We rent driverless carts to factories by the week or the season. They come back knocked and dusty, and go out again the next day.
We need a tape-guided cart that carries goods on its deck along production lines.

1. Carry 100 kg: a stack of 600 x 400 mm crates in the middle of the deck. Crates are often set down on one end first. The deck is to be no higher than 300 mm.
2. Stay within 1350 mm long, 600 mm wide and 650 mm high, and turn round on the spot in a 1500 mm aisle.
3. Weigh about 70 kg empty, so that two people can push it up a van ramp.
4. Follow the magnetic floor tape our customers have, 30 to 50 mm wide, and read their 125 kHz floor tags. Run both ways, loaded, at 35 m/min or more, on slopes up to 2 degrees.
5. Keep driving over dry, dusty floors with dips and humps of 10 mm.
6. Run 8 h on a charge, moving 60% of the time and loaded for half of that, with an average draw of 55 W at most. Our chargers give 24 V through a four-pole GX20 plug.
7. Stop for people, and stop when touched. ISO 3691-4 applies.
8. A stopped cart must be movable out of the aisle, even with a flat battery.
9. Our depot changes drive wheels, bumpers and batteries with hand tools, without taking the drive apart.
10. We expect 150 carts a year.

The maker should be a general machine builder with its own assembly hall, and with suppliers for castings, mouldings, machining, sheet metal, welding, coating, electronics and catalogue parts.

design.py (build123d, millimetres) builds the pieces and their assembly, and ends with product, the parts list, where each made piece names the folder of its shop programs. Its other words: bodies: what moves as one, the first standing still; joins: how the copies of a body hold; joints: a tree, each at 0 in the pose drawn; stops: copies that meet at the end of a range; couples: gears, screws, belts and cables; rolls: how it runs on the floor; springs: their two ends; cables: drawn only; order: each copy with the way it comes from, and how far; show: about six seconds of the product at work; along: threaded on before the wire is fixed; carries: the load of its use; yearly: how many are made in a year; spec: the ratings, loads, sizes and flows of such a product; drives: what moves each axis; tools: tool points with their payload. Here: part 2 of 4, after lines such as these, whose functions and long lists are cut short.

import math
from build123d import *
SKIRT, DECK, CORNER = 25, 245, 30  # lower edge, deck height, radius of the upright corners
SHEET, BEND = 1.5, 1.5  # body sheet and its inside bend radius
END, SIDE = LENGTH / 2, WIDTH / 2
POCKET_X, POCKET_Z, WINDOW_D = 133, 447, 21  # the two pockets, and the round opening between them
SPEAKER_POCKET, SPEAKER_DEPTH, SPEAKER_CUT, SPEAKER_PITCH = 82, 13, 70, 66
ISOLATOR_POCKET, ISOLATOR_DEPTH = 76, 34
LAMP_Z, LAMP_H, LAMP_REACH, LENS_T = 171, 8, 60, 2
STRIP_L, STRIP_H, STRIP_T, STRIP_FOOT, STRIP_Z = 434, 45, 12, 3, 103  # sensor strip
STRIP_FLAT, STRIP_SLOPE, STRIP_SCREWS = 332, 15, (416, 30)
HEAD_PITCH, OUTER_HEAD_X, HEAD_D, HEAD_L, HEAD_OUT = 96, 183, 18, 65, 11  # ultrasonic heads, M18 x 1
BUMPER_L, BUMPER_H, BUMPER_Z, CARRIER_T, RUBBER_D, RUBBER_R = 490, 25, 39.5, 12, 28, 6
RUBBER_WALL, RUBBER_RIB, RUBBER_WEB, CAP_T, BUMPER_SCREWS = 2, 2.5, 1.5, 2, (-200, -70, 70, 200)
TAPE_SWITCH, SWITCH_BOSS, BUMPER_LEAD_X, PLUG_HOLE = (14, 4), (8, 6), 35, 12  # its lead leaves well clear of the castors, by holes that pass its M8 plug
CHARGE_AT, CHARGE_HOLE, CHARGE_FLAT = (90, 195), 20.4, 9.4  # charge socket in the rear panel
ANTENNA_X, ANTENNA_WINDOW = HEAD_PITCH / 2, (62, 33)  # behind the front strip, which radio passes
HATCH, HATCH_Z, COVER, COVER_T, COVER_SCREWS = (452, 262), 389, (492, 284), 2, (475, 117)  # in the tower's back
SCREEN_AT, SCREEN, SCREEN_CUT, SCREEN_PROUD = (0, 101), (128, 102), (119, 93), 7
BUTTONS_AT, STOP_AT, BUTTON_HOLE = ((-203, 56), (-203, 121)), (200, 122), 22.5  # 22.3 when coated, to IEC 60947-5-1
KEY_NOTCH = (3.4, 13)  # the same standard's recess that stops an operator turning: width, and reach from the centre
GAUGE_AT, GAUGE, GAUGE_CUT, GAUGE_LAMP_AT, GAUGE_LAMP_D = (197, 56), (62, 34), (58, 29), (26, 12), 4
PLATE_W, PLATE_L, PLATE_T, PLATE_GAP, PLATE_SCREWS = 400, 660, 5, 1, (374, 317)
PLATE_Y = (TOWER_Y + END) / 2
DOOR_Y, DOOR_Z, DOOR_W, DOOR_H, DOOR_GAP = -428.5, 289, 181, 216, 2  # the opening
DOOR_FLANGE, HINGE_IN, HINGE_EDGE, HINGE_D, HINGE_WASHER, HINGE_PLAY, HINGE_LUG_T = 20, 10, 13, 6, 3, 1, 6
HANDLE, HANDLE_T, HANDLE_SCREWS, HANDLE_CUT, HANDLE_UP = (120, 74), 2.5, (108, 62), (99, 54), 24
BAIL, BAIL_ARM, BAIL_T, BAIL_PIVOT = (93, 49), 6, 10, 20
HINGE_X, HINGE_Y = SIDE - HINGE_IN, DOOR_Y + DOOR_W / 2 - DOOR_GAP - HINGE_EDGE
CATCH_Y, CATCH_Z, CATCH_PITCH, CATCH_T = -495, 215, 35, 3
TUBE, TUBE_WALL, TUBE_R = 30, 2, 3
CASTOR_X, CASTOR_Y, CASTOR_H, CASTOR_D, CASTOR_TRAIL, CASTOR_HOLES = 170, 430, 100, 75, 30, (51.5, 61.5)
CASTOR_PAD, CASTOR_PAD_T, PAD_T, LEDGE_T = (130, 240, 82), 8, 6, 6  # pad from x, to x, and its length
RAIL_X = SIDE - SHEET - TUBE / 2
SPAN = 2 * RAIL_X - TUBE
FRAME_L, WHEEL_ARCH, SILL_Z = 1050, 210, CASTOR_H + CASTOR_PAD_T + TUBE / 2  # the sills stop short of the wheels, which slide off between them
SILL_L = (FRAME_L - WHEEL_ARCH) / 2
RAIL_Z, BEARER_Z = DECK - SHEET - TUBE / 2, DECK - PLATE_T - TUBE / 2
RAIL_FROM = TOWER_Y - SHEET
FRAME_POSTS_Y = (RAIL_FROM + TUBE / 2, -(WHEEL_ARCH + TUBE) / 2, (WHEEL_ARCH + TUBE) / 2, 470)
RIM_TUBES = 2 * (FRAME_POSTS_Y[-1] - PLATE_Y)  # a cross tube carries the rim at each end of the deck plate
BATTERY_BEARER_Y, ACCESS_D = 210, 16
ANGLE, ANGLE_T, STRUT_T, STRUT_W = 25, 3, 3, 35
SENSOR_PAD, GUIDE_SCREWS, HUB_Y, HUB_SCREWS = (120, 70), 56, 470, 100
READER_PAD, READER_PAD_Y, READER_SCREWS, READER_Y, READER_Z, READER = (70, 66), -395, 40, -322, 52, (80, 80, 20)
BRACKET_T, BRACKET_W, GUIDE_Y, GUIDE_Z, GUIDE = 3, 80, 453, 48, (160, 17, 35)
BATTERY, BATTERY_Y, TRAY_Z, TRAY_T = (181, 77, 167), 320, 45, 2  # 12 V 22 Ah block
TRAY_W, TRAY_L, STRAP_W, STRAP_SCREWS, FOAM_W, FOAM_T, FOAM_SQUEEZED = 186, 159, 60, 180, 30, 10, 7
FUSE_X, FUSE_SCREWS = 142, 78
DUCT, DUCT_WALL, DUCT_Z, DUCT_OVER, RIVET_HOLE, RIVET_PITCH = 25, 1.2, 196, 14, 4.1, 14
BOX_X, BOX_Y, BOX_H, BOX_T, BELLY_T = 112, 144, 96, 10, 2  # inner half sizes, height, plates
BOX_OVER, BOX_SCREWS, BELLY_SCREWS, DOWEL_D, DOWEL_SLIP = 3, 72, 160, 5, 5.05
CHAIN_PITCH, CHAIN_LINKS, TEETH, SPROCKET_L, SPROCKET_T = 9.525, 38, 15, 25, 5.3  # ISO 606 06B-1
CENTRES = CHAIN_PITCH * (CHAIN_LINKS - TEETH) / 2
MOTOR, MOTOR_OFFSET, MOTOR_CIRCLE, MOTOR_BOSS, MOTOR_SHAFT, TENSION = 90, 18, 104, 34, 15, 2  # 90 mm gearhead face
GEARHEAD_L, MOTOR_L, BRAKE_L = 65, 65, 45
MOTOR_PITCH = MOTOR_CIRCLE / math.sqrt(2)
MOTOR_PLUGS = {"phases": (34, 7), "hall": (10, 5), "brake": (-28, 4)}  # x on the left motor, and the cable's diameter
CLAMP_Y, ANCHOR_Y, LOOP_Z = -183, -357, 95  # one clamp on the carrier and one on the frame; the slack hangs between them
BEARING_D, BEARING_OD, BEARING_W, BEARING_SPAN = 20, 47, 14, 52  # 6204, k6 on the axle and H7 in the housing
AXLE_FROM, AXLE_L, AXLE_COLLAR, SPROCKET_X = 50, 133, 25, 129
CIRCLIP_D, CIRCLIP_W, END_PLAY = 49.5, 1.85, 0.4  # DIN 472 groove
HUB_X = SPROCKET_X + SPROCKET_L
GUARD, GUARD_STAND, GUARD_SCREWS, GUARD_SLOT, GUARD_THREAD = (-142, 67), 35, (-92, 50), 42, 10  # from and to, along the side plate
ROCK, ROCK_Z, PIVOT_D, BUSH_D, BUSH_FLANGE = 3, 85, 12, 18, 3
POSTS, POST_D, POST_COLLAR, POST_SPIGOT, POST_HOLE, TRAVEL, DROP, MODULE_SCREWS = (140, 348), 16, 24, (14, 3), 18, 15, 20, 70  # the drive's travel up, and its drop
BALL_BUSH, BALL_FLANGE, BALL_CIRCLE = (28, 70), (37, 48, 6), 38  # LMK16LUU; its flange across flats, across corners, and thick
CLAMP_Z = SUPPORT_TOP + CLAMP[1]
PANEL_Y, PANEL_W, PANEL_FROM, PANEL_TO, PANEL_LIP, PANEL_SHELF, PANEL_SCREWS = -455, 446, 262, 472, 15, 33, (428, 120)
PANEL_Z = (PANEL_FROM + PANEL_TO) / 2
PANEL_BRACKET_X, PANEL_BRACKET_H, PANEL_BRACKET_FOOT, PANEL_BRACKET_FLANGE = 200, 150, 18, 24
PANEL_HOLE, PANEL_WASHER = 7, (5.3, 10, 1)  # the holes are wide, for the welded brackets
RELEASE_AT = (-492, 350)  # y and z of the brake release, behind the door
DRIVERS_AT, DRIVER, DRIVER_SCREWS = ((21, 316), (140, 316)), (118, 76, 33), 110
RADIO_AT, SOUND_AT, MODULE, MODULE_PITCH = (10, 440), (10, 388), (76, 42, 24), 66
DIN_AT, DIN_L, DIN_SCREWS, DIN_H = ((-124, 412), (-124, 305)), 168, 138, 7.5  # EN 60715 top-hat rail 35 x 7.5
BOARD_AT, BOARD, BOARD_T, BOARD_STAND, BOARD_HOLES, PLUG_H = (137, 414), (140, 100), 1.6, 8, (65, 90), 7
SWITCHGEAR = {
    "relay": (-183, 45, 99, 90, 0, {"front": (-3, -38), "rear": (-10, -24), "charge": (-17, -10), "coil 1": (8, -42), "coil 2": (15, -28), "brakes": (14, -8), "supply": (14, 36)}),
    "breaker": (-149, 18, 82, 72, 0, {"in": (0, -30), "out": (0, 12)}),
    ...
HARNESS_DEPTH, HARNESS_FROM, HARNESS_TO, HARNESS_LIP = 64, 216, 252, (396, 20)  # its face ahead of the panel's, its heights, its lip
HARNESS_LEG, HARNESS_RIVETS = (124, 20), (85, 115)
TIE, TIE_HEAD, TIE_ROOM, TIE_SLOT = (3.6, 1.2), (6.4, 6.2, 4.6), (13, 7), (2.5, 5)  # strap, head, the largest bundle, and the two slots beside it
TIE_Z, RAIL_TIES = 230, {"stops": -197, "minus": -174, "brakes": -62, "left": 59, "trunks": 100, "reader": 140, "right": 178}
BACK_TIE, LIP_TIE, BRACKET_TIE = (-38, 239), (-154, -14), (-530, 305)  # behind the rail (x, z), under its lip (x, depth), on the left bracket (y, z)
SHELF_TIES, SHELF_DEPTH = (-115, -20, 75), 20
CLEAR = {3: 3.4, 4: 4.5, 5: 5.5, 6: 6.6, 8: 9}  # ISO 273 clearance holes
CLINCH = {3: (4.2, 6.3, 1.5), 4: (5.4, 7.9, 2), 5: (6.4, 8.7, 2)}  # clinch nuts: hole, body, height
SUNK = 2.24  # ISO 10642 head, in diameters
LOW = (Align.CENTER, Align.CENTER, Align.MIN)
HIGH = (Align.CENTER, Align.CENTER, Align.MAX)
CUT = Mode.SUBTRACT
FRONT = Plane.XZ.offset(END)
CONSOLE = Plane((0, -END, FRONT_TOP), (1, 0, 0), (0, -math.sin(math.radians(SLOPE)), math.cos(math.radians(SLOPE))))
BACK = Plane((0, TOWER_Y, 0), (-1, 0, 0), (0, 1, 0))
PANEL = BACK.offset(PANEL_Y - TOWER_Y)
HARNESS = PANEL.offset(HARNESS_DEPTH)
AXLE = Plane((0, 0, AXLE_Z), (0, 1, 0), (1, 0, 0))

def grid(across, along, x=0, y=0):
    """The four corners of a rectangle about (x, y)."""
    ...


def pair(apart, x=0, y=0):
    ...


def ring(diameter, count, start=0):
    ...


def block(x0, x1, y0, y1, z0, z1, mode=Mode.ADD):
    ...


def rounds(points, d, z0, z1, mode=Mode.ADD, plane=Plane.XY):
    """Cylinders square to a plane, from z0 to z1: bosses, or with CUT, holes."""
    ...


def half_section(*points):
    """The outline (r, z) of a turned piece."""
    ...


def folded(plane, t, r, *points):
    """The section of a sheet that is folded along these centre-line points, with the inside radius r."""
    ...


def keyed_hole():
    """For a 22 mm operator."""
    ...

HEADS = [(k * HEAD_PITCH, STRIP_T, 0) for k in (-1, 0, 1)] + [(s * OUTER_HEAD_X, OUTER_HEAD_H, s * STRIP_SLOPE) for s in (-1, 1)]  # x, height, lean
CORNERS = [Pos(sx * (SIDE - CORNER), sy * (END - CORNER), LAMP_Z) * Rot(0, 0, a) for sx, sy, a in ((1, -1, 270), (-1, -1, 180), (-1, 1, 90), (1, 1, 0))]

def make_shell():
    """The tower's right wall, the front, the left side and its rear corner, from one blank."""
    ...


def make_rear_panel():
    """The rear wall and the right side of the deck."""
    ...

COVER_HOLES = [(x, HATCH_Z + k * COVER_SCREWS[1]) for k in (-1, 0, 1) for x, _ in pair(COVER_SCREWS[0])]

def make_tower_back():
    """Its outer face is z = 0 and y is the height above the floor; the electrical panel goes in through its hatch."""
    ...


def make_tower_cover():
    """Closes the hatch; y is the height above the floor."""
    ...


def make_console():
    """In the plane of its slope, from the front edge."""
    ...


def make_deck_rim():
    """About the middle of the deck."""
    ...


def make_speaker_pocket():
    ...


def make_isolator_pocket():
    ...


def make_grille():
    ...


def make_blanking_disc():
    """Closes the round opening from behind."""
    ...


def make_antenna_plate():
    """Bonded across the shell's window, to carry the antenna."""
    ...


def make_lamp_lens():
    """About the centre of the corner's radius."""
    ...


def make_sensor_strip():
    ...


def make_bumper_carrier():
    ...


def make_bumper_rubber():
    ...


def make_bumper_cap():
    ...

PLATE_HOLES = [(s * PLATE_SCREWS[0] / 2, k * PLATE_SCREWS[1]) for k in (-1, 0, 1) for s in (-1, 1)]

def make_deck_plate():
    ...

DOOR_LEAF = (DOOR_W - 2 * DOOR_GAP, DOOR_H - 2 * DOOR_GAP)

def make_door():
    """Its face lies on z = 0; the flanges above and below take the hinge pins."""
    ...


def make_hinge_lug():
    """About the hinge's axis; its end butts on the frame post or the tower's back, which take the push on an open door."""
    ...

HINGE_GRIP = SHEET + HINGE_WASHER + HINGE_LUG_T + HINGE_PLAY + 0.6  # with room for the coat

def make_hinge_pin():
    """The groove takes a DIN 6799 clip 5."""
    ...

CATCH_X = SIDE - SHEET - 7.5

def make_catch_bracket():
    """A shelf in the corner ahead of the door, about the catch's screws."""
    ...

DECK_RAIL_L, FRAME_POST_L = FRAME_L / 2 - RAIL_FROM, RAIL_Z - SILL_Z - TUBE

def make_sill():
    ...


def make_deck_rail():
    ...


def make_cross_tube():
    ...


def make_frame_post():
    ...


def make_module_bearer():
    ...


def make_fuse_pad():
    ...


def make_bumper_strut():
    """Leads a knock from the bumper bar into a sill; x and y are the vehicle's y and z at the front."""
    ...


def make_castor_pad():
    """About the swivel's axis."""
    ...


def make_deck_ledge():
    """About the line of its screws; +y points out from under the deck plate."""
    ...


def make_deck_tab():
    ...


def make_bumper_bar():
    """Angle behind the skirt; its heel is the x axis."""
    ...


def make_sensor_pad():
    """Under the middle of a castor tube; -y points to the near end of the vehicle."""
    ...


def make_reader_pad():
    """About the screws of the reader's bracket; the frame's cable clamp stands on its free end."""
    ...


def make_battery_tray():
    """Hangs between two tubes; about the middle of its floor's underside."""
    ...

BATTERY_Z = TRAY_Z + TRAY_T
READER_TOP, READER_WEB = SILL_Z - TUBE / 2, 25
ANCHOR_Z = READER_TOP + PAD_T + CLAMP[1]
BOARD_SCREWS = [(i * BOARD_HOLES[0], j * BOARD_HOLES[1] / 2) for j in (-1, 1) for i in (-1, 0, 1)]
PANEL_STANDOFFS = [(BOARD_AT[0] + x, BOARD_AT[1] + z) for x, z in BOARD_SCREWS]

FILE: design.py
PANEL_NUTS = (  # x, z, and the thickness under each screw's head
    [(*p, 3) for at in DRIVERS_AT for p in pair(DRIVER_SCREWS, *at)]
    + [(*p, 3) for at in (RADIO_AT, SOUND_AT) for p in pair(MODULE_PITCH, *at)]
    + [(*p, 1) for at in DIN_AT for p in pair(DIN_SCREWS, *at)]
)


# Each tie's place on its sheet: the bundle lies on z = 0 and runs along y
ON_SHELF = [Pos(x, PANEL_TO, SHELF_DEPTH) * Rot(-90, 0, 90) for x in SHELF_TIES]
ON_BRACKET = Plane((PANEL_BRACKET_X - SHEET / 2, BRACKET_TIE[0], BRACKET_TIE[1] - PANEL_Z), (0, -1, 0), (-1, 0, 0)).location
ON_HARNESS = {name: Pos(x, TIE_Z) for name, x in RAIL_TIES.items()} | {
    "drivers": Pos(*BACK_TIE, -SHEET) * Rot(180, 0, 90), "isolator": Pos(LIP_TIE[0], HARNESS_FROM, LIP_TIE[1]) * Rot(90, 0, 0)}


def tie_slots(places):
    with Locations(*[place * Pos(x, y, -SHEET / 2) for place in places for x, y in pair(TIE_ROOM[0] + TIE_SLOT[0])]):
        Box(*TIE_SLOT, 2 * SHEET, mode=CUT)


def make_electrical_panel():
    """Its face is z = 0 and y is the height above the floor; a lip and the shelf stiffen it."""
    t, low, high = SHEET, PANEL_FROM + SHEET / 2, PANEL_TO - SHEET / 2
    with BuildPart() as panel:
        extrude(folded(Plane.YZ, t, BEND, (low, -PANEL_LIP), (low, -t / 2), (high, -t / 2), (high, PANEL_SHELF)), PANEL_W / 2, both=True)
        tie_slots(ON_SHELF)
        rounds(grid(*PANEL_SCREWS, 0, PANEL_Z), PANEL_HOLE, -t, 0, CUT)
        rounds([p[:2] for p in PANEL_NUTS], CLINCH[4][0], -t, 0, CUT)
        rounds(PANEL_STANDOFFS, CLINCH[3][0], -t, 0, CUT)
    return panel.part


def make_panel_bracket():
    """A Z from the front wall to the panel, about the panel's middle height. The hole in its web takes the brake release, or on the right nothing."""
    x, wall, seat = PANEL_BRACKET_X, SHEET / 2 + SHEET - END, PANEL_Y - SHEET - SHEET / 2
    with BuildPart() as bracket:
        extrude(folded(Plane.XY, SHEET, BEND, (x - PANEL_BRACKET_FOOT, wall), (x, wall), (x, seat), (x + PANEL_BRACKET_FLANGE, seat)), PANEL_BRACKET_H / 2, both=True)
        rounds([(PANEL_SCREWS[0] / 2, z) for z, _ in pair(PANEL_SCREWS[1])], CLINCH[5][0], -seat - SHEET, -seat + SHEET, CUT, Plane.XZ)
        with BuildSketch(Plane.YZ.offset(x)):
            with Locations((RELEASE_AT[0], RELEASE_AT[1] - PANEL_Z)):
                add(keyed_hole())
        extrude(amount=SHEET, both=True, mode=CUT)
        tie_slots([ON_BRACKET])
    return bracket.part


def make_harness_rail():
    """Its face is z = 0 and y is the height above the floor; its legs lie between the deck rails."""
    t, a, low, (reach, leg) = SHEET, (SPAN - SHEET) / 2, HARNESS_FROM + SHEET / 2, HARNESS_LEG
    with BuildPart() as rail:
        extrude(folded(Plane.XZ.offset(-RAIL_Z - leg / 2), t, BEND, (-a, reach), (-a, -t / 2), (a, -t / 2), (a, reach)), leg, dir=(0, -1, 0))
        extrude(folded(Plane.YZ, t, BEND, (low, -HARNESS_LIP[1]), (low, -t / 2), (HARNESS_TO, -t / 2)), HARNESS_LIP[0] / 2, both=True)
        rounds([(RAIL_Z, along) for along in HARNESS_RIVETS], RIVET_HOLE, -SPAN, SPAN, CUT, Plane.YZ)
        tie_slots(ON_HARNESS.values())
    return rail.part


def make_controller_board():
    with BuildPart() as board:
        with BuildSketch():
            Rectangle(*BOARD)
            with Locations(*BOARD_SCREWS):
                Circle(1.6, mode=CUT)
        extrude(amount=BOARD_T)
    return board.part


# ---------------------------------------------------------------- standard parts


def screw(kind, d, length):
    """ISO 4762 cap, ISO 7380 button, ISO 10642 countersunk or ISO 4026 set screw."""
    r, tip = d / 2, [(0, -length), (0.38 * d, -length), (d / 2, 0.12 * d - length)]
    cap = {3: 5.5, 4: 7, 5: 8.5, 6: 10, 8: 13}[d] / 2
    head, top, key = {
        "ISO4762": ([(r, 0), (cap, 0), (cap, 0.9 * d), (0.9 * cap, d)], d, 0.8 * d),
        "ISO7380": ([(r, 0), (0.95 * d, 0), (0.95 * d, 0.08 * d), (0.82 * d, 0.28 * d), (0.6 * d, 0.45 * d), (0.38 * d, 0.55 * d)], 0.55 * d, 0.62 * d),
        "ISO10642": ([(r, r - SUNK * r), (SUNK * r, 0)], 0, 0.65 * d),
        "ISO4026": ([(r, 0)], 0, 0.5 * d),
    }[kind]
    with BuildPart() as part:
        revolve(half_section(*tip, *head, (0, top)), Axis.Z)
        with BuildSketch(Plane.XY.offset(top)):
            RegularPolygon(key / 2, 6, major_radius=False)
        extrude(amount=-0.4 * d, mode=CUT)
    return part.part


def washer(bore, outside, thick):
    with BuildPart() as part:
        Cylinder(outside / 2, thick, align=LOW)
        Cylinder(bore / 2, thick, align=LOW, mode=CUT)
    return part.part


def nut(d, flats, thick, corners=None):
    with BuildPart() as part:
        with BuildSketch():
            RegularPolygon(flats / 2, 6, major_radius=False)
        extrude(amount=thick)
        r = (corners or 1.15 * flats) / 2
        revolve(half_section((d / 2, 0), (r, 0), (r, thick - 0.08 * flats), (flats / 2 - 0.3, thick), (d / 2, thick)), Axis.Z, mode=Mode.INTERSECT)
    return part.part


def flanged_lock_nut(d, flats, hexagon, high, flange, edge):
    """DIN 6926; the collar holds the nylon ring."""
    with BuildPart() as part:
        add(nut(d, flats, hexagon))
        revolve(half_section((d / 2, 0), (flange / 2, 0), (flange / 2, edge), (0.47 * flats, 2 * edge), (d / 2, 2 * edge)), Axis.Z)
        revolve(half_section((d / 2, hexagon), (0.47 * flats, hexagon), (0.4 * flats, high), (d / 2, high)), Axis.Z)
    return part.part


def hex_bolt(d, flats, head, length):
    """ISO 4017, threaded to the head."""
    with BuildPart() as part:
        add(nut(d, flats, head))
        revolve(half_section((0, -length), (0.42 * d, -length), (d / 2, 0.08 * d - length), (d / 2, head), (0, head)), Axis.Z)
    return part.part


def clinch_nut(d):
    shank, body, high = CLINCH[d]
    with BuildPart() as part:
        revolve(half_section((d / 2, -0.9), (shank / 2, -0.9), (shank / 2, 0), (body / 2, 0), (body / 2, high), (d / 2, high)), Axis.Z)
    return part.part


def e_clip(groove, outside, thick):
    """DIN 6799, open toward +x."""
    with BuildPart() as part:
        with BuildSketch():
            Circle(outside / 2)
            Circle(groove / 2, mode=CUT)
            Rectangle(outside, 0.85 * groove, align=(Align.MIN, Align.CENTER), mode=CUT)
        extrude(amount=thick)
    return part.part


def key(width, length):
    """DIN 6885 A."""
    with BuildPart() as part:
        with BuildSketch():
            SlotOverall(length, width)
        extrude(amount=width)
        chamfer(part.faces().sort_by(Axis.Z)[0].edges() + part.faces().sort_by(Axis.Z)[-1].edges(), 0.3)
    return part.part


def make_dowel():
    r = DOWEL_D / 2
    with BuildPart() as dowel:
        revolve(half_section((0, 0), (r - 0.5, 0), (r, 0.5), (r, 15.5), (r - 0.5, 16), (0, 16)), Axis.Z)
    return dowel.part


def make_bore_circlip():
    with BuildPart() as clip:
        with BuildSketch():
            Circle(CIRCLIP_D / 2)
            with Locations((0, -0.9)):
                Circle(CIRCLIP_D / 2 - 3.5, mode=CUT)
            with Locations(*pair(12.3, 0, -20.6)):
                Circle(2.9)
                Circle(1.25, mode=CUT)
            Rectangle(7.3, CIRCLIP_D, align=(Align.CENTER, Align.MAX), mode=CUT)
        extrude(amount=1.75)
    return clip.part


def make_pivot_bush():
    with BuildPart() as bush:
        revolve(half_section((PIVOT_D / 2, -9), (BUSH_D / 2 - 0.4, -9), (BUSH_D / 2, -8.6), (BUSH_D / 2, 0), (12, 0), (12, BUSH_FLANGE), (PIVOT_D / 2 + 0.4, BUSH_FLANGE), (PIVOT_D / 2, BUSH_FLANGE - 0.4)), Axis.Z)
    return bush.part


def make_ball_bush():
    """Hangs from its flange's outer face, z = 0."""
    (d, length), (flats, corners, thick) = BALL_BUSH, BALL_FLANGE
    with BuildPart() as bush:
        with BuildSketch():
            Rectangle(flats, flats)
            Circle(corners / 2, mode=Mode.INTERSECT)
        extrude(amount=-thick)
        rounds([(0, 0)], d, -length, 0)
        rounds([(0, 0)], POST_D + 0.04, -length, 0, CUT)
        chamfer(bush.edges().group_by(Axis.Z)[0], 0.5)
        rounds(ring(BALL_CIRCLE, 4, 45), CLEAR[4], -thick, 0, CUT)
    return bush.part


CHAIN_R, ROLLER, SET_SCREW_AT = CHAIN_PITCH / 2 / math.sin(math.pi / TEETH), 6.35, 15
MOTOR_PHASE, AXLE_PHASE = 90, 90 - 180 / TEETH  # where each keyway points, so that the teeth meet the rollers


def sprocket(bore, width, key_top):
    """Its toothed face is z = 0; a tooth gap, the keyway and the set screw lie on +x."""
    with BuildPart() as part:
        revolve(half_section((bore / 2, 0), (20, 0), (24.85, 1.2), (24.85, SPROCKET_T - 1.2), (20, SPROCKET_T), (17, SPROCKET_T), (17, SPROCKET_L), (bore / 2, SPROCKET_L)), Axis.Z)
        with BuildSketch():
            with PolarLocations(CHAIN_R, TEETH):
                Circle(0.505 * ROLLER)
                Polygon((-1.2, -2.97), (4, -5.2), (4, 5.2), (-1.2, 2.97), align=None)
        extrude(amount=SPROCKET_T, mode=CUT)
        block(0, key_top, -width / 2, width / 2, 0, SPROCKET_L, CUT)
        rounds([(0, SET_SCREW_AT)], 5, 0, 18, CUT, Plane.YZ)
    return part.part


def make_chain():
    """Round the axle's sprocket at the origin and the motor's at -x."""
    run, wrap, pins = CENTRES / CHAIN_PITCH, TEETH / 2, []
    for s in range(CHAIN_LINKS):
        half, k = divmod(s, run + wrap)
        p = Vector(k * CHAIN_PITCH - CENTRES / 2, CHAIN_R) if k < run else Vector(CENTRES / 2, 0) + Vector(0, CHAIN_R).rotate(Axis.Z, -(k - run) * 360 / TEETH)
        pins.append(p * (1 - 2 * half) - Vector(CENTRES / 2, 0))
    links = [Location((p + q) / 2, (0, 0, math.degrees(math.atan2(q.Y - p.Y, q.X - p.X)))) for p, q in zip(pins, pins[1:] + pins[:1])]
    with BuildPart() as chain:
        for first, inner, outer in ((0, 2.86, 4.26), (1, 4.32, 5.37)):  # inner and outer plates
            with BuildSketch(Plane.XY.offset(inner), Plane.XY.offset(-outer)):
                with Locations(*links[first::2]):
                    SlotCenterToCenter(CHAIN_PITCH, 8.26)
            extrude(amount=outer - inner)
        rounds([(p.X, p.Y) for p in pins], ROLLER, -2.86, 2.86)
        rounds([(p.X, p.Y) for p in pins], 3.28, -6.75, 6.75)
    return chain.part


# ---------------------------------------------------------------- bought units; the gearmotor is drawn about its output shaft, from its mounting face

MOTOR_PLUG_H = 9


def motor_plug(name):
    z = MOTOR_PLUGS[name][0] - BOX_X
    block(MOTOR_OFFSET - 9, MOTOR_OFFSET + 9, MOTOR / 2 - 8, MOTOR / 2 + MOTOR_PLUG_H, z - 7, z + 7)


def make_gearhead():
    with BuildPart() as case:
        with BuildSketch():
            with Locations((MOTOR_OFFSET, 0)):
                RectangleRounded(MOTOR, MOTOR, 7)
        extrude(amount=-GEARHEAD_L)
        rounds([(0, 0)], MOTOR_BOSS, 0, 3)
        rounds([(0, 0)], MOTOR_SHAFT + 0.1, -30, 3, CUT)
        rounds(grid(MOTOR_PITCH, MOTOR_PITCH, MOTOR_OFFSET), 6, -14, 0, CUT)
    return case.part


def make_motor():
    with BuildPart() as motor:
        with BuildSketch(Plane.XY.offset(-GEARHEAD_L)):
            with Locations((MOTOR_OFFSET, 0)):
                RectangleRounded(MOTOR, MOTOR, 7)
        extrude(amount=-8)
        with BuildSketch(Plane.XY.offset(-GEARHEAD_L)):
            with Locations((MOTOR_OFFSET, 0)):
                Circle(MOTOR / 2 - 1)
                with PolarLocations(MOTOR / 2 - 1, 24):  # cooling ribs
                    Rectangle(6, 4, mode=CUT)
        extrude(amount=-MOTOR_L)
        motor_plug("phases")
        motor_plug("hall")
    return motor.part


def make_motor_brake():
    top = -GEARHEAD_L - MOTOR_L
    with BuildPart() as brake:
        rounds([(MOTOR_OFFSET, 0)], MOTOR - 10, top - BRAKE_L, top)
        fillet(brake.edges().group_by(Axis.Z)[0], 5)
        motor_plug("brake")
    return brake.part


MOTOR_KEY, MOTOR_KEY_L, MOTOR_KEY_AT = 5, 20, SPROCKET_X + SPROCKET_L / 2 - BOX_X


def make_output_shaft():
    with BuildPart() as shaft:
        rounds([(0, 0)], MOTOR_SHAFT, -29.9, HUB_X - BOX_X)
        chamfer(shaft.edges().group_by(Axis.Z)[-1], 0.5)
        with BuildSketch(Plane.YZ.offset(MOTOR_SHAFT / 2 - 3)):
            with Locations((0, MOTOR_KEY_AT)):
                SlotOverall(MOTOR_KEY_L, MOTOR_KEY, rotation=90)
        extrude(amount=MOTOR_KEY, mode=CUT)
    return shaft.part


CASTOR_PLATE_T, CASTOR_CROWN, CASTOR_HUB, CASTOR_TREAD, CASTOR_CAMBER = 2.5, -11.5, 32, 25, 4
CASTOR_AXLE = (0, CASTOR_TRAIL, CASTOR_D / 2 - CASTOR_H)


def make_castor_plate():
    with BuildPart() as plate:
        with BuildSketch():
            RectangleRounded(67, 77, 6)
            with Locations(*grid(*CASTOR_HOLES)):
                Circle(4.1, mode=CUT)
        extrude(amount=-CASTOR_PLATE_T)
        revolve(half_section((0, -1), (18, -1), (18, -CASTOR_PLATE_T), (23, -6.5), (5, -6.5), (5, -14.2), (7.4, -14.2), (4.8, -16.6), (0, -16.6)), Axis.Z)  # upper race and king pin
    return plate.part


def make_castor_fork():
    """The wheel trails at +y."""
    a = (CASTOR_HUB + CASTOR_PLATE_T) / 2
    with BuildPart() as fork:
        crown = CASTOR_CROWN - CASTOR_PLATE_T / 2
        extrude(folded(Plane.XZ, CASTOR_PLATE_T, 3.75, (-a, -CASTOR_H), (-a, crown), (a, crown), (a, -CASTOR_H)), CASTOR_D, both=True)
        with BuildSketch(Plane.YZ):
            Polygon((-25, CASTOR_CROWN), (-25, -20.5), (22, -69.5), (31, -73), (40, -64), (25, CASTOR_CROWN), align=None)
        extrude(amount=CASTOR_D, both=True, mode=Mode.INTERSECT)
        revolve(half_section((0, CASTOR_CROWN), (25, CASTOR_CROWN), (23, -6.6), (0, -6.6)), Axis.Z)  # lower race
        rounds([(0, 0)], 10.2, -20, 0, CUT)
        rounds([CASTOR_AXLE[1:]], 8, -a - 7, a + 7, plane=Plane.YZ)
        for s in (-1, 1):  # bolt head and nut
            with BuildSketch(Plane.YZ.offset(s * a)):
                with Locations(CASTOR_AXLE[1:]):
                    RegularPolygon(6.4, 6, major_radius=False)
            extrude(amount=s * 6.4)
    return fork.part


def make_castor_wheel():
    """The tread is crowned, so that it swivels on a spot under load."""
    r, hub, w = CASTOR_D / 2, CASTOR_HUB / 2 - 0.2, CASTOR_TREAD / 2
    half = [(4.1, hub), (9, hub), (9, 5), (24, 5), (25, 11), (28.5, 11), (28.5, w), (r - CASTOR_CAMBER, w)]
    with BuildPart() as wheel:
        with BuildSketch(Plane.XZ):
            with BuildLine():
                Polyline(*reversed(half), *[(x, -z) for x, z in half])
                ThreePointArc((r - CASTOR_CAMBER, -w), (r, 0), (r - CASTOR_CAMBER, w))
            make_face()
        revolve(axis=Axis.Z)
    return wheel.part


BAIL_Z = HANDLE_T - BAIL_T / 2


def make_handle_dish():
    """The flange seats on z = 0."""
    w, h, floor = BAIL[0] / 2 + 0.5, BAIL[1] / 2 + 0.5, HANDLE_T - BAIL_T
    with BuildPart() as dish:
        with BuildSketch():
            RectangleRounded(*HANDLE, 5)
        extrude(amount=HANDLE_T)
        chamfer(dish.faces().sort_by(Axis.Z)[-1].edges(), 1.2)
        with BuildSketch():
            RectangleRounded(HANDLE_CUT[0] - 1, HANDLE_CUT[1] - 1, 3)
        extrude(amount=floor - 5.5)
        block(-w, w, -h, h, floor, HANDLE_T, CUT)
        block(BAIL_ARM - w, w - BAIL_ARM, BAIL_ARM - h, 13, floor - 4, HANDLE_T, CUT)  # room for the fingers
        block(BAIL_ARM + 1 - w, w - BAIL_ARM - 1, 13, h, floor, HANDLE_T)  # the bail's bearing
        rounds([(BAIL_PIVOT, BAIL_Z)], 4, -w, w, plane=Plane.YZ)
        with Locations(*[(x, y, HANDLE_T) for x, y in grid(*HANDLE_SCREWS)]):
            CounterSinkHole(CLEAR[4] / 2, 4 * SUNK / 2, counter_sink_angle=90)
    return dish.part


def make_handle_bail():
    w, h = BAIL[0] / 2, BAIL[1] / 2
    with BuildPart() as bail:
        block(-w, w, -h, BAIL_PIVOT, HANDLE_T - BAIL_T, HANDLE_T)
        rounds([(BAIL_PIVOT, BAIL_Z)], BAIL_T - 0.2, -w, w, plane=Plane.YZ)
        with BuildSketch(Plane.XY.offset(HANDLE_T)):  # the grip swells toward its middle
            with BuildLine():
                Polyline((BAIL_ARM - w, BAIL_ARM - h), (BAIL_ARM - w, 2 * h), (w - BAIL_ARM, 2 * h), (w - BAIL_ARM, BAIL_ARM - h))
                ThreePointArc((w - BAIL_ARM, BAIL_ARM - h), (0, BAIL_ARM + 3 - h), (BAIL_ARM - w, BAIL_ARM - h))
            make_face()
        extrude(amount=-BAIL_T, mode=CUT)
        rounds([(BAIL_PIVOT, BAIL_Z)], 4.1, -w, w, CUT, Plane.YZ)
    return bail.part


def make_magnetic_catch():
    """Its poles meet the door at +x."""
    poles = SIDE - SHEET - CATCH_X
    with BuildPart() as catch:
        block(-6.5, poles - 1.5, -23, 23, 0, 3)
        block(-6.5, poles - 1.5, -12, 12, 0, 13)
        for z in (2, 9.5):
            block(0, poles, -10, 10, z, z + 1.5)
        with BuildSketch():  # the slots set the door flush
            with Locations(*[(0, y) for y, _ in pair(CATCH_PITCH)]):
                SlotOverall(6, 3.5)
        extrude(amount=3, mode=CUT)
    return catch.part


SCREEN_FACE, SCREEN_VIEW, SCREEN_DEEP = (125, 72), (95, 56), 27


def make_screen_case():
    with BuildPart() as case:
        with BuildSketch():
            RectangleRounded(*SCREEN, 3)
        extrude(amount=SCREEN_PROUD)
        fillet(case.faces().sort_by(Axis.Z)[-1].edges(), 1)
        Box(SCREEN_CUT[0] - 1, SCREEN_CUT[1] - 1, SCREEN_DEEP, align=HIGH)
        with Locations((0, 0, SCREEN_PROUD)):
            Box(*SCREEN_FACE, 2, align=HIGH, mode=CUT)
        block(-16, 16, -6, 6, -SCREEN_DEEP - 6, -SCREEN_DEEP)  # socket
        for s in (-1, 1):  # slots for the clamps
            block(s * (SCREEN_CUT[0] / 2 - 3.5), s * SCREEN_CUT[0], -10, 10, -16, -12, CUT)
    return case.part


def make_screen_mask():
    with BuildPart() as mask:
        Box(*SCREEN_FACE, 1.7, align=LOW)
        Box(*SCREEN_VIEW, 1.7, align=LOW, mode=CUT)
    return mask.part


def make_screen_glass():
    with BuildPart() as glass:
        Box(*SCREEN_VIEW, 1.7, align=LOW)
    return glass.part


def make_screen_clamp():
    """Hooks into the case and presses on the console from below."""
    x = SCREEN_CUT[0] / 2
    with BuildPart() as clamp:
        block(x - 3.5, x + 9, -10, 10, -16, -12)
        rounds([(x + 5, 0)], 4, -22, -SHEET)
    return clamp.part


BARREL_D, BARREL_L, BEZEL_D, BEZEL_H, BUTTON_D, BUTTON_TRAVEL = 22, 14, 32, 12, 24, 4


def barrel_lug(seat=0):
    """Lies in the hole's recess."""
    block(0.2 - KEY_NOTCH[0] / 2, KEY_NOTCH[0] / 2 - 0.2, BARREL_D / 2 - 1, KEY_NOTCH[1] - 0.3, 0.1 - SHEET, seat)


def make_button_bezel():
    r, pocket = BEZEL_D / 2, BUTTON_D / 2 + 0.1
    with BuildPart() as bezel:
        revolve(half_section((0, -BARREL_L), (BARREL_D / 2, -BARREL_L), (BARREL_D / 2, 0), (r, 0), (r, BEZEL_H - 1.5), (r - 1.5, BEZEL_H), (pocket, BEZEL_H), (pocket, 2), (0, 2)), Axis.Z)
        barrel_lug()
    return bezel.part


def make_button_cap():
    with BuildPart() as cap:
        rounds([(0, 0)], BUTTON_D, 2 + BUTTON_TRAVEL, BEZEL_H + 0.5)
        fillet(cap.edges().sort_by(Axis.Z)[-1], 0.8)
    return cap.part


def make_ring_nut():
    with BuildPart() as part:
        with BuildSketch():
            Circle(14.5)
            with PolarLocations(14.5, 12):
                Circle(1.2, mode=CUT)
            Circle(BARREL_D / 2, mode=CUT)
        extrude(amount=-6)
    return part.part


CONTACTS_DEEP = 48


def contact_block(count):
    """Clips on the end of a 22 mm barrel."""
    with BuildPart() as part:
        with BuildSketch(Plane.XY.offset(4 - BARREL_L)):
            RectangleRounded(30, 38, 2)
        extrude(amount=-10)
        rounds([(0, 0)], BARREL_D, -BARREL_L, 0, CUT)
        with Locations((0, 0, -CONTACTS_DEEP)):
            with GridLocations(10, 0, count, 1):
                Box(9.7, 38, CONTACTS_DEEP - BARREL_L - 6, align=LOW)
    return part.part


STOP_COLLAR, STOP_COLLAR_T, STOP_NECK, STOP_NECK_H, STOP_HEAD, STOP_HEAD_H, STOP_H, STOP_TRAVEL = 60, 2, 33, 26, 39, 16, 38, 5


def make_stop_collar():
    with BuildPart() as collar:
        Cylinder(STOP_COLLAR / 2, STOP_COLLAR_T, align=LOW)
        extrude(keyed_hole(), STOP_COLLAR_T, mode=CUT)
    return collar.part


def make_stop_body():
    with BuildPart() as body:
        revolve(half_section((0, -BARREL_L), (BARREL_D / 2, -BARREL_L), (BARREL_D / 2, STOP_COLLAR_T), (STOP_NECK / 2, STOP_COLLAR_T), (STOP_NECK / 2, STOP_NECK_H), (0, STOP_NECK_H)), Axis.Z)
        barrel_lug(STOP_COLLAR_T)
    return body.part


def make_stop_head():
    with BuildPart() as head:
        rounds([(0, 0)], STOP_HEAD, STOP_H - STOP_HEAD_H, STOP_H)
        fillet(head.edges().group_by(Axis.Z)[-1], 3.5)
        rounds(ring(STOP_HEAD - 3, 4, 35), 5, STOP_H - STOP_HEAD_H, STOP_H - 9)  # ribs, to twist it free
        rounds([(0, 0)], STOP_NECK + 0.2, 0, STOP_NECK_H + STOP_TRAVEL, CUT)
    return head.part


def make_gauge_case():
    with BuildPart() as case:
        with BuildSketch():
            RectangleRounded(*GAUGE, 1.5)
        extrude(amount=2)
        Box(GAUGE_CUT[0] - 0.4, GAUGE_CUT[1] - 0.4, 20, align=HIGH)
        with BuildSketch(Plane.XZ):  # barbs
            Polygon((GAUGE_CUT[0] / 2 - 1, -SHEET), (GAUGE_CUT[0] / 2 + 0.5, -SHEET), (GAUGE_CUT[0] / 2 - 1, -12), align=None)
            mirror(about=Plane.YZ)
        extrude(amount=4, both=True)
        add([make_gauge_window(), make_gauge_lamp()], mode=CUT)
    return case.part


def make_gauge_window():
    with BuildPart() as window:
        block(-21, 21, -6, 6, 1, 2)
        block(-23, 23, -8, 8, 0, 1)
    return window.part


def make_gauge_lamp():
    with BuildPart() as lamp:
        rounds([GAUGE_LAMP_AT], GAUGE_LAMP_D, 0, 2.6)
        rounds([GAUGE_LAMP_AT], GAUGE_LAMP_D + 1, 0, 1)
        fillet(lamp.edges().sort_by(Axis.Z)[-1], 0.5)
    return lamp.part


def make_isolator_plate():
    """A round guard on a 22 mm barrel."""
    with BuildPart() as plate:
        revolve(half_section((0, -BARREL_L), (BARREL_D / 2, -BARREL_L), (BARREL_D / 2, 0), (33.5, 0), (33.5, 12), (31.7, 12), (31.7, 3), (5.1, 3), (5.1, -8), (0, -8)), Axis.Z)
        barrel_lug()
    return plate.part


def make_isolator_knob():
    with BuildPart() as knob:
        revolve(half_section((0, -7.9), (5, -7.9), (5, 3.1), (31.5, 3.1), (31.5, 13), (28, 13), (26, 8), (0, 8)), Axis.Z)
        with BuildSketch(Plane.XY.offset(8)):
            Polygon((-5, -31), (5, -31), (8, 0), (7, 21), (-7, 21), (-8, 0), align=None)
        extrude(amount=ISOLATOR_DEPTH - 9)
        fillet(knob.faces().sort_by(Axis.Z)[-1].edges(), 2.5)
        rounds([(0, 0)], 6, ISOLATOR_DEPTH - 6, ISOLATOR_DEPTH, CUT)
    return knob.part


ISOLATOR_BODY = (50, 54, 52)


def make_isolator_contacts():
    with BuildPart() as body:
        with BuildSketch(Plane.XY.offset(4 - BARREL_L)):
            RectangleRounded(*ISOLATOR_BODY[:2], 3)
        extrude(amount=BARREL_L - 4 - ISOLATOR_BODY[2])
        rounds([(0, 0)], BARREL_D, -BARREL_L, 0, CUT)
        rounds(grid(30, 36), 7, -ISOLATOR_BODY[2], 3 - ISOLATOR_BODY[2], CUT)  # terminal screws
    return body.part


SPEAKER_DEEP = 30


def make_speaker():
    with BuildPart() as speaker:
        with BuildSketch():
            RectangleRounded(77, 77, 6)
            with Locations(*grid(SPEAKER_PITCH, SPEAKER_PITCH)):
                Circle(1.8, mode=CUT)
        extrude(amount=SHEET)
        revolve(half_section((0, -SPEAKER_DEEP), (22, -SPEAKER_DEEP), (22, -17), (25, -17), (SPEAKER_CUT / 2 - 1, 0), (0, 0)), Axis.Z)
        revolve(half_section((0, -7), (6, -8), (10, -11), (31, SHEET), (0, SHEET)), Axis.Z, mode=CUT)  # cone and dust cap
    return speaker.part


ANTENNA, ANTENNA_DEEP = (47, 13, 1), 4


def make_antenna():
    """Its adhesive face is z = 0."""
    with BuildPart() as antenna:
        Box(*ANTENNA, align=HIGH)
        rounds([(0, 0)], 5, -ANTENNA_DEEP, 0)  # the lead's joint
    return antenna.part


def make_sensor_head():
    r, tail, seam = HEAD_D / 2, HEAD_OUT - HEAD_L, HEAD_OUT - 3.5  # the seam between its cap and its barrel
    with BuildPart() as head:
        revolve(half_section((0, HEAD_OUT), (r - 0.8, HEAD_OUT), (r, HEAD_OUT - 0.8), (r, seam + 0.5), (r - 0.5, seam), (r, seam - 0.5),
                             (r, tail + 10), (r - 2, tail + 9), (r - 2, tail + 3), (4, tail), (0, tail)), Axis.Z)
    return head.part


LED_T, LED_REACH = 4, LAMP_REACH - CORNER + 5


def make_lamp_strip():
    mid = CORNER - SHEET - LED_T / 2
    with BuildPart() as strip:
        extrude(folded(Plane.XY, LED_T, mid - LED_T / 2, (mid, -LED_REACH), (mid, mid), (-LED_REACH, mid)), LAMP_H / 2 + 4, both=True)
    return strip.part


def make_tape_switch():
    """Its lead is moulded into the boss on its back."""
    with BuildPart() as switch:
        Box(BUMPER_L - 16, *TAPE_SWITCH, align=LOW)
        rounds([(BUMPER_LEAD_X, 0)], SWITCH_BOSS[0], -SWITCH_BOSS[1], 0)
    return switch.part


def make_lead_bush():
    """Slit along one side, it closes on the bumper's lead once the plug is through carrier, skirt and bar."""
    r, bore, deep = PLUG_HOLE / 2, 1.9, ANGLE_T + SHEET - 0.2
    with BuildPart() as bush:
        revolve(half_section((bore, -1.5), (r + 1.5, -1.5), (r + 1.5, 0), (r, 0), (r, deep - 0.5), (r - 0.4, deep), (bore, deep)), Axis.Z)
    return bush.part


HUB, HUB_PORT_PITCH, HUB_PORT_H, HUB_FACE = (170, 28, 20), 18, 6, 18


def make_sensor_hub():
    with BuildPart() as hub:
        with BuildSketch():
            RectangleRounded(*HUB[:2], 3)
        extrude(amount=HUB[2])
        rounds([(k * HUB_PORT_PITCH, 0) for k in range(-4, 5)], 12, HUB[2], HUB[2] + HUB_PORT_H)
        rounds(pair(2 * BUMPER_LEAD_X, 0, HUB[2] / 2), 12, 0, HUB_FACE, plane=Plane.XZ)  # for bumper and guide bar
        rounds(pair(HUB_SCREWS), 5, 0, 8, CUT)
    return hub.part


def make_guide_sensor():
    """Its back is y = 0, its underside z = 0."""
    with BuildPart() as bar:
        block(-GUIDE[0] / 2, GUIDE[0] / 2, -GUIDE[1], 0, 0, GUIDE[2])
        fillet(bar.edges().filter_by(Axis.Y), 2)
        rounds(pair(GUIDE_SCREWS, 0, GUIDE_Z - SKIRT), 5, 0, 9, CUT, Plane.XZ)
        rounds([(-60, -GUIDE[1] / 2)], 10, GUIDE[2], GUIDE[2] + 5)
    return bar.part

def make_tag_reader():
    with BuildPart() as reader:
        with BuildSketch():
            RectangleRounded(*READER[:2], 6)
        extrude(amount=-READER[2])
        rounds([(0, -READER[2] / 2)], 12, -READER[0] / 2 - 5, 0, plane=Plane.YZ)
        rounds(pair(READER_SCREWS), 5, -9, 0, CUT)
    return reader.part


BATTERY_POLES, LUG_REACH = pair(150, 0, -22), 22


def make_battery():
    with BuildPart() as battery:
        with BuildSketch():
            RectangleRounded(*BATTERY[:2], 4)
        extrude(amount=BATTERY[2] - 2)
        block(-60, 60, -BATTERY[1] / 2, BATTERY[1] / 2, BATTERY[2] - 2, BATTERY[2])  # valve cover
        rounds(BATTERY_POLES, 14, BATTERY[2] - 2, BATTERY[2])
        rounds(BATTERY_POLES, 5, BATTERY[2] - 9, BATTERY[2], CUT)
    return battery.part


def make_battery_lug():
    with BuildPart() as lug:
        rounds([(0, 0)], 11, 0, 1)
        block(0, 10, -3, 3, 0, 1)
        rounds([(0, 3.5)], 7, 9, LUG_REACH, plane=Plane.YZ)
        rounds([(0, 0)], 5.3, 0, 1, CUT)
    return lug.part


POLE_WASHER_T = 1.2


def make_pole_cap():
    """Stretched 3.5% over the pole screw's head; z = 0 is the top of the lug."""
    head = POLE_WASHER_T + 5
    with BuildPart() as cap:
        revolve(half_section((0, head), (4.1, head), (4.1, POLE_WASHER_T + 0.5), (6.5, POLE_WASHER_T + 0.5), (6.5, 0.2), (8, 0.2), (8, head), (6.5, head + 1.5), (0, head + 1.5)), Axis.Z)
    return cap.part


def make_battery_pad():
    with BuildPart() as pad:
        Box(FOAM_W, TRAY_L - 10, FOAM_T, align=LOW)
    return pad.part


FUSE_BOX, FUSE_PORTS = (64, 28, 24), {"battery plus": -24, "battery minus": -12, "charge": 0, "plus": 12, "minus": 24}


def make_fuse_box():
    with BuildPart() as box:
        with BuildSketch():
            RectangleRounded(FUSE_SCREWS + 12, FUSE_BOX[1], 4)
        extrude(amount=3)
        Box(*FUSE_BOX, align=LOW)
        rounds(pair(FUSE_SCREWS), CLEAR[4], 0, 3, CUT)
    return box.part


def make_charge_socket():
    """GX20 with sunk contacts, since they stay live; the flange lies behind the panel, on z = 0."""
    with BuildPart() as socket:
        revolve(half_section((0, -8.5), (10, -8.5), (10, -2.5), (12, -2.5), (12, 0), (10, 0), (10, 13), (8.5, 13), (8.5, 12), (0, 12)), Axis.Z)
        block(-10, 10, CHARGE_FLAT - 0.2, 11, 0, 13, CUT)
        rounds(ring(11, 4, 45), 2.7, 2, 12, CUT)
    return socket.part


DUCT_HOLES = [y - RIVET_PITCH / 2 for y in FRAME_POSTS_Y[:3]] + [y + RIVET_PITCH / 2 for y in FRAME_POSTS_Y[2:]]


def cable_duct(start, end):
    """x is the vehicle's y."""
    with BuildPart() as duct:
        block(start, end, -DUCT / 2, DUCT / 2, 0, DUCT - DUCT_WALL)
        block(start, end, DUCT_WALL - DUCT / 2, DUCT / 2 - DUCT_WALL, DUCT_WALL, DUCT, CUT)
        for s in (-1, 1):  # grooves for the cover
            block(start, end, s * (DUCT / 2 - 0.5), s * DUCT, DUCT - 5, DUCT - 3.5, CUT)
        rounds([(x, 0) for x in DUCT_HOLES if start < x < end], RIVET_HOLE, 0, DUCT_WALL, CUT)  # drilled to suit the posts
    return duct.part


def duct_cover(start, end):
    with BuildPart() as cover:
        block(start, end, -DUCT / 2 - 1, DUCT / 2 + 1, DUCT - 5, DUCT)
        block(start, end, -DUCT / 2, DUCT / 2, DUCT - 3.5, DUCT - DUCT_WALL, CUT)
        block(start, end, 0.5 - DUCT / 2, DUCT / 2 - 0.5, 0, DUCT - 3.5, CUT)
    return cover.part


def blind_rivet(sheet):
    """Drawn as set, through a sheet and a tube's wall."""
    back = -sheet - TUBE_WALL
    with BuildPart() as rivet:
        revolve(half_section((0, 1.7), (2.5, 1.5), (4.2, 0.6), (4.2, 0), (2, 0), (2, back), (2.9, back - 0.4), (2.9, back - 2), (1.8, back - 5), (0, back - 5)), Axis.Z)
    return rivet.part


def make_cable_tie():
    """Through two slots and round the largest bundle, with its tail cut off; each is pulled tight on its own."""
    (wide, t), (w, h) = TIE, TIE_ROOM
    with BuildPart() as tie:
        with BuildSketch(Plane.XZ) as room:
            with Locations((0, -SHEET)):
                Rectangle(w, h + SHEET, align=(Align.CENTER, Align.MIN))
            fillet(room.vertices().group_by(Axis.Y)[-1], 3)
            inside = room.face()
            offset(amount=t)
            add(inside, mode=CUT)
        extrude(amount=wide / 2, both=True)
        with Locations((0, 0, h)):
            Box(*TIE_HEAD, align=LOW)
    return tie.part


DRIVER_PORTS = {"plus": (-38, 22), "minus": (-38, 4), "can": (14, 24), "phases": (38, -22), "hall": (38, -2)}  # latching plugs, on its face


def make_motor_driver():
    w, h, deep = DRIVER
    with BuildPart() as driver:
        Box(w, h, 3, align=LOW)
        Box(w - 20, h, deep, align=LOW)
        for k in range(6):  # cooling ribs
            block(-26, 26, 10 - 8 * k, 6 - 8 * k, deep - 4, deep, CUT)
        rounds(DRIVER_PORTS.values(), 10, deep - 3, deep, CUT)
        rounds(pair(DRIVER_SCREWS), CLEAR[4], 0, 3, CUT)
    return driver.part


def flanged_module():
    with BuildPart() as module:
        Box(*MODULE[:2], 3, align=LOW)
        Box(MODULE[0] - 22, *MODULE[1:], align=LOW)
        fillet(module.edges().filter_by(Axis.Z), 2)
        rounds(pair(MODULE_PITCH), CLEAR[4], 0, 3, CUT)
    return module.part


def make_din_rail():
    with BuildPart() as rail:
        extrude(folded(Plane.YZ, 1, 0.5, (-17.5, DIN_H - 0.5), (-13, DIN_H - 0.5), (-13, 0.5), (13, 0.5), (13, DIN_H - 0.5), (17.5, DIN_H - 0.5)), DIN_L / 2, both=True)
        rounds(pair(DIN_SCREWS), CLEAR[4], 0, 1, CUT)
    return rail.part


def switchgear(name):
    """Snaps on the rail; z = 0 is the panel's face."""
    _, w, h, deep, _, ports = SWITCHGEAR[name]
    with BuildPart() as unit:
        block(-w / 2, w / 2, -h / 2, h / 2, 3, deep)
        block(-w, w, -17.6, 17.6, DIN_H - 1, DIN_H, CUT)
        block(-w, w, -16.7, 16.7, 0, DIN_H, CUT)
        rounds(ports.values(), 6.5, deep - 3, deep, CUT)
    return unit.part


# ---------------------------------------------------------------- places

BOTH = (Rot(0, 0, 0), Rot(0, 0, 180))  # front then rear, or left then right
FLIP = Rot(180, 0, 0)
ENDS = [turn * FRONT.location for turn in BOTH]
SIDES = [turn * AXLE.location for turn in BOTH]
AXLES = [side * Rot(0, 0, AXLE_PHASE) for side in SIDES]
MOTORS = [side * Pos(-CENTRES, 0, BOX_X) for side in SIDES]
PINIONS = [motor * Rot(0, 0, MOTOR_PHASE) for motor in MOTORS]
PIVOTS = [turn * Plane.XZ.location * Pos(0, ROCK_Z) for turn in BOTH]
CASTORS = [Pos(x, y, CASTOR_H) for x, y in grid(2 * CASTOR_X, 2 * CASTOR_Y)]
DOOR = Plane.YZ.offset(SIDE).location * Pos(DOOR_Y, DOOR_Z)
HANDLES = [DOOR * Pos(0, HANDLE_UP), Pos(0, PLATE_Y, DECK - HANDLE_T) * Rot(0, 0, 180)]
HINGES = [Pos(HINGE_X, HINGE_Y, DOOR_Z) * turn * Pos(0, 0, -DOOR_LEAF[1] / 2) for turn in (Rot(0, 0, 0), FLIP)]  # z points into the door
SPEAKER = FRONT.location * Pos(-POCKET_X, POCKET_Z, -SPEAKER_DEPTH)
ISOLATOR = FRONT.location * Pos(POCKET_X, POCKET_Z, -ISOLATOR_DEPTH)
AERIAL = FRONT.location * Pos(ANTENNA_X, STRIP_Z, -SHEET - LENS_T)
SCREEN_PLACE, GAUGE_PLACE, STOP = (CONSOLE.location * Pos(*at) for at in (SCREEN_AT, GAUGE_AT, STOP_AT))
BUTTONS = [CONSOLE.location * Pos(*at) for at in BUTTONS_AT]
RELEASE = Plane.YZ.offset(PANEL_BRACKET_X + SHEET / 2).location * Pos(*RELEASE_AT)
HEAD_PLACES = [end * Pos(x, STRIP_Z, h) * Rot(0, lean, 0) for end in ENDS for x, h, lean in HEADS]
BATTERIES = [Pos(0, BATTERY_Y, BATTERY_Z) * turn * Pos(0, -BATTERY[1] / 2) for turn in BOTH]
POLES = [battery * Pos(x, y, BATTERY[2]) * Rot(0, 0, 0 if x > 0 else 180) for battery in BATTERIES for x, y in BATTERY_POLES]
FUSE = Pos(FUSE_X, BATTERY_BEARER_Y, SILL_Z + TUBE / 2 + PAD_T)
CHARGE = ENDS[1] * Pos(-CHARGE_AT[0], CHARGE_AT[1], -SHEET)
DUCTS = [Plane((s * SPAN / 2, 0, DUCT_Z), (0, 1, 0), (-s, 0, 0)).location for s in (1, -1)]
CLAMPS = [Pos(0, CLAMP_Y, CLAMP_Z), Pos(0, ANCHOR_Y, ANCHOR_Z)]
TIES = {name: HARNESS.location * place for name, place in ON_HARNESS.items()} | {"bracket": Pos(0, 0, PANEL_Z) * ON_BRACKET} | {k: PANEL.location * place for k, place in enumerate(ON_SHELF)}
GUARD_SEATS = [side * Pos(x, BOX_H / 2 + SHEET, BOX_X + BOX_T / 2) * Rot(-90, 0, 0) for side in SIDES for x in GUARD_SCREWS]
KEY_SEAT = Plane.YZ.location * Rot(0, 0, 90)


def on_rail(name):
    return PANEL.location * Pos(SWITCHGEAR[name][0], DIN_AT[SWITCHGEAR[name][4]][1])


if __name__ == "__main__":
    cross, frame_post, ledge, dowel, bearing_inner, bearing_outer = make_cross_tube(), make_frame_post(), make_deck_ledge(), make_dowel(), washer(BEARING_D, 28.6, BEARING_W), washer(28.7, BEARING_OD, BEARING_W)
    along_y, ring_nut, nut_m4, button_m4, cap_m5 = Rot(0, 0, 90), make_ring_nut(), clinch_nut(4), screw("ISO7380", 4, 8), screw("ISO4762", 5, 8)

    def each(piece, places):
        return [place * piece for place in places]

    assembly = Compound(children=[
        Pos() * make_shell(),  # Shell-1
        Pos() * make_rear_panel(),  # Rear panel-1
        BACK.location * make_tower_back(),  # Tower back-1
        CONSOLE.location * make_console(),  # Console-1
        Pos(0, PLATE_Y, DECK) * make_deck_rim(),  # Deck rim-1
        SPEAKER * make_speaker_pocket(),  # Speaker pocket-1
        ISOLATOR * make_isolator_pocket(),  # Isolator pocket-1
        *each(make_sill(), [Pos(s * RAIL_X, y, SILL_Z) * along_y for y, _ in pair(WHEEL_ARCH + SILL_L) for s in (1, -1)]),  # Sill
        *each(make_deck_rail(), [Plane((s * RAIL_X, RAIL_FROM + DECK_RAIL_L / 2, RAIL_Z), (0, 1, 0), (-s, 0, 0)).location for s in (1, -1)]),  # Deck rail
        *each(frame_post, [Plane((s * RAIL_X, y, (RAIL_Z + SILL_Z) / 2), (0, 0, 1), (-s, 0, 0)).location for s in (1, -1) for y in FRAME_POSTS_Y]),  # Frame post
        *each(cross, [Pos(0, s * CASTOR_Y, SILL_Z) for s in (-1, 1)] + [Pos(0, y, RAIL_Z) * FLIP for y, _ in pair(RIM_TUBES, PLATE_Y)] + [Pos(0, BATTERY_BEARER_Y, SILL_Z) * FLIP]),  # Cross tube
        *each(make_module_bearer(), [Pos(0, s * POSTS[1] / 2, BEARER_Z) for s in (-1, 1)]),  # Module bearer
        FUSE * Pos(0, 0, -PAD_T) * make_fuse_pad(),  # Fuse pad-1
        *each(make_castor_pad(), [castor * BOTH[castor.position.X < 0] for castor in CASTORS]),  # Castor pad
        *each(ledge, [Pos(0, PLATE_Y, DECK - PLATE_T) * turn * Pos(0, PLATE_SCREWS[1]) for turn in BOTH[::-1]]),  # Deck ledge
        *each(make_deck_tab(), [Pos(0, PLATE_Y, DECK - PLATE_T) * turn * Pos(PLATE_SCREWS[0] / 2, 0) for turn in BOTH]),  # Deck tab
        *each(make_bumper_bar(), [turn * Pos(0, SHEET - END, SKIRT) for turn in BOTH]),  # Bumper bar
        *each(make_bumper_strut(), [turn * Plane.YZ.offset(x).location for turn in BOTH for x, _ in pair(SPAN - STRUT_T)]),  # Bumper strut
        *each(make_sensor_pad(), [turn * Pos(0, -CASTOR_Y, SILL_Z - TUBE / 2) for turn in BOTH]),  # Sensor pad
        Pos(0, READER_PAD_Y, READER_TOP) * make_reader_pad(),  # Reader pad-1
        Pos(0, BATTERY_Y, TRAY_Z) * make_battery_tray(),  # Battery tray-1
        *each(make_panel_bracket(), [Pos(0, 0, PANEL_Z) * Rot(0, a, 0) for a in (0, 180)]),  # Panel bracket
        *each(make_hinge_lug(), [Pos(0, 0, z) * Pos(hinge.position) for hinge, z in zip(HINGES, (-HINGE_WASHER - HINGE_LUG_T, HINGE_WASHER + HINGE_PLAY))]),  # Hinge lug
        Pos(CATCH_X, CATCH_Y, CATCH_Z) * make_catch_bracket(),  # Catch bracket-1

        Pos(0, PLATE_Y, DECK) * make_deck_plate(),  # Deck plate-1
        *each(screw("ISO10642", 6, 12), [Pos(x, PLATE_Y + y, DECK) for x, y in PLATE_HOLES]),  # Deck screw, nylon patch
        BACK.location * make_tower_cover(),  # Tower cover-1
        *each(nut_m4, [BACK.location * Pos(x, z, -SHEET) * FLIP for x, z in COVER_HOLES]),  # Cover nut
        *each(button_m4, [BACK.location * Pos(x, z, COVER_T) for x, z in COVER_HOLES]),  # Cover screw, nylon patch
        DOOR * make_door(),  # Door-1
        *each(make_hinge_pin(), [hinge * Pos(0, 0, SHEET) for hinge in HINGES]),  # Hinge pin
        *each(washer(6.4, 12, HINGE_WASHER), [hinge * Pos(0, 0, -HINGE_WASHER) for hinge in HINGES]),  # Hinge washer
        *each(e_clip(5, 11, 0.7), [hinge * Pos(0, 0, SHEET - HINGE_GRIP - 0.7) for hinge in HINGES]),  # Hinge clip
        Pos(CATCH_X, CATCH_Y, CATCH_Z) * make_magnetic_catch(),  # Magnetic catch-1
        *each(screw("ISO7380", 3, 6), [Pos(CATCH_X, CATCH_Y + y, CATCH_Z + 3) for y, _ in pair(CATCH_PITCH)]),  # Catch screw, nylon patch
        *each(make_handle_dish(), HANDLES),  # Handle dish
        *each(make_handle_bail(), HANDLES),  # Handle bail
        *each(screw("ISO10642", 4, 12), [handle * Pos(x, y, HANDLE_T) for handle in HANDLES for x, y in grid(*HANDLE_SCREWS)]),  # Handle screw
        *each(nut(4, 7, 5), [handle * Pos(x, y, -t) * FLIP for handle, t in zip(HANDLES, (SHEET, PLATE_T - HANDLE_T)) for x, y in grid(*HANDLE_SCREWS)]),  # Handle lock nut

        *each(make_bumper_carrier(), [end * Pos(0, BUMPER_Z) for end in ENDS]),  # Bumper carrier
        *each(make_bumper_rubber(), [end * Pos(0, BUMPER_Z, CARRIER_T) for end in ENDS]),  # Bumper rubber
        *each(make_bumper_cap(), [end * Pos(x, BUMPER_Z, CARRIER_T) * Plane.YZ.location for end in ENDS for x, _ in pair(BUMPER_L - CAP_T)]),  # Bumper cap
        *each(make_tape_switch(), [end * Pos(0, BUMPER_Z, CARRIER_T) for end in ENDS]),  # Bumper switch
        *each(screw("ISO4762", 5, 16), [end * Pos(x, BUMPER_Z, -SHEET - ANGLE_T) * FLIP for end in ENDS for x in BUMPER_SCREWS]),  # Bumper screw
        *each(make_lead_bush(), [end * Pos(BUMPER_LEAD_X, BUMPER_Z, -SHEET - ANGLE_T) for end in ENDS]),  # Cable bush
        *each(make_sensor_strip(), [end * Pos(0, STRIP_Z) for end in ENDS]),  # Sensor strip
        *each(nut_m4, [end * Pos(x, z, -SHEET) * FLIP for end in ENDS for x, z in grid(*STRIP_SCREWS, 0, STRIP_Z)]),  # Strip nut
        *each(button_m4, [end * Pos(x, z, STRIP_FOOT) for end in ENDS for x, z in grid(*STRIP_SCREWS, 0, STRIP_Z)]),  # Strip screw, thread lock
        *each(make_sensor_head(), HEAD_PLACES),  # Ultrasonic sensor
        *each(nut(HEAD_D, 24, 5, 25.5), HEAD_PLACES),  # Sensor nut
        *each(make_lamp_lens(), CORNERS),  # Lamp lens
        *each(make_lamp_strip(), CORNERS),  # Lamp strip

        SCREEN_PLACE * make_screen_case(),  # Touch screen case-1
        SCREEN_PLACE * Pos(0, 0, SCREEN_PROUD - 2) * make_screen_mask(),  # Touch screen mask-1
        SCREEN_PLACE * Pos(0, 0, SCREEN_PROUD - 2) * make_screen_glass(),  # Touch screen glass-1
        *each(make_screen_clamp(), [SCREEN_PLACE * turn for turn in BOTH]),  # Touch screen clamp
        *each(make_button_bezel(), BUTTONS),  # Button bezel
        *each(make_button_cap(), BUTTONS),  # Button cap
        *each(ring_nut, [button * Pos(0, 0, -SHEET) for button in BUTTONS]),  # Button nut
        *each(contact_block(1), BUTTONS),  # Button contacts
        RELEASE * make_button_bezel(),  # Brake release bezel-1
        RELEASE * make_button_cap(),  # Brake release cap-1
        RELEASE * Pos(0, 0, -SHEET) * ring_nut,  # Brake release nut-1
        RELEASE * contact_block(2),  # Brake release contacts-1
        STOP * make_stop_collar(),  # Emergency stop collar-1
        STOP * make_stop_body(),  # Emergency stop body-1
        STOP * make_stop_head(),  # Emergency stop head-1
        STOP * Pos(0, 0, -SHEET) * ring_nut,  # Emergency stop nut-1
        STOP * contact_block(3),  # Emergency stop contacts-1
        GAUGE_PLACE * make_gauge_case(),  # Battery gauge-1
        GAUGE_PLACE * make_gauge_window(),  # Battery gauge window-1
        GAUGE_PLACE * make_gauge_lamp(),  # Battery gauge lamp-1
        ISOLATOR * make_isolator_plate(),  # Isolator plate-1
        ISOLATOR * make_isolator_knob(),  # Isolator knob-1
        ISOLATOR * Pos(0, 0, -SHEET) * ring_nut,  # Isolator nut-1
        ISOLATOR * make_isolator_contacts(),  # Isolator contacts-1
        SPEAKER * make_speaker(),  # Speaker-1
        SPEAKER * Pos(0, 0, SHEET) * make_grille(),  # Grille-1
        *each(clinch_nut(3), [SPEAKER * Pos(x, y, -SHEET) * FLIP for x, y in grid(SPEAKER_PITCH, SPEAKER_PITCH)]),  # Grille nut
        *each(screw("ISO7380", 3, 8), [SPEAKER * Pos(x, y, 2 * SHEET) for x, y in grid(SPEAKER_PITCH, SPEAKER_PITCH)]),  # Grille screw
        FRONT.location * Pos(0, POCKET_Z, -SHEET) * make_blanking_disc(),  # Blanking disc-1
        AERIAL * make_antenna_plate(),  # Antenna plate-1
        AERIAL * make_antenna(),  # Antenna-1
        CHARGE * make_charge_socket(),  # Charge socket-1
        CHARGE * Pos(0, 0, SHEET) * nut(20, 23, 2),  # Charge socket nut-1

        *each(make_castor_plate(), CASTORS),  # Castor plate
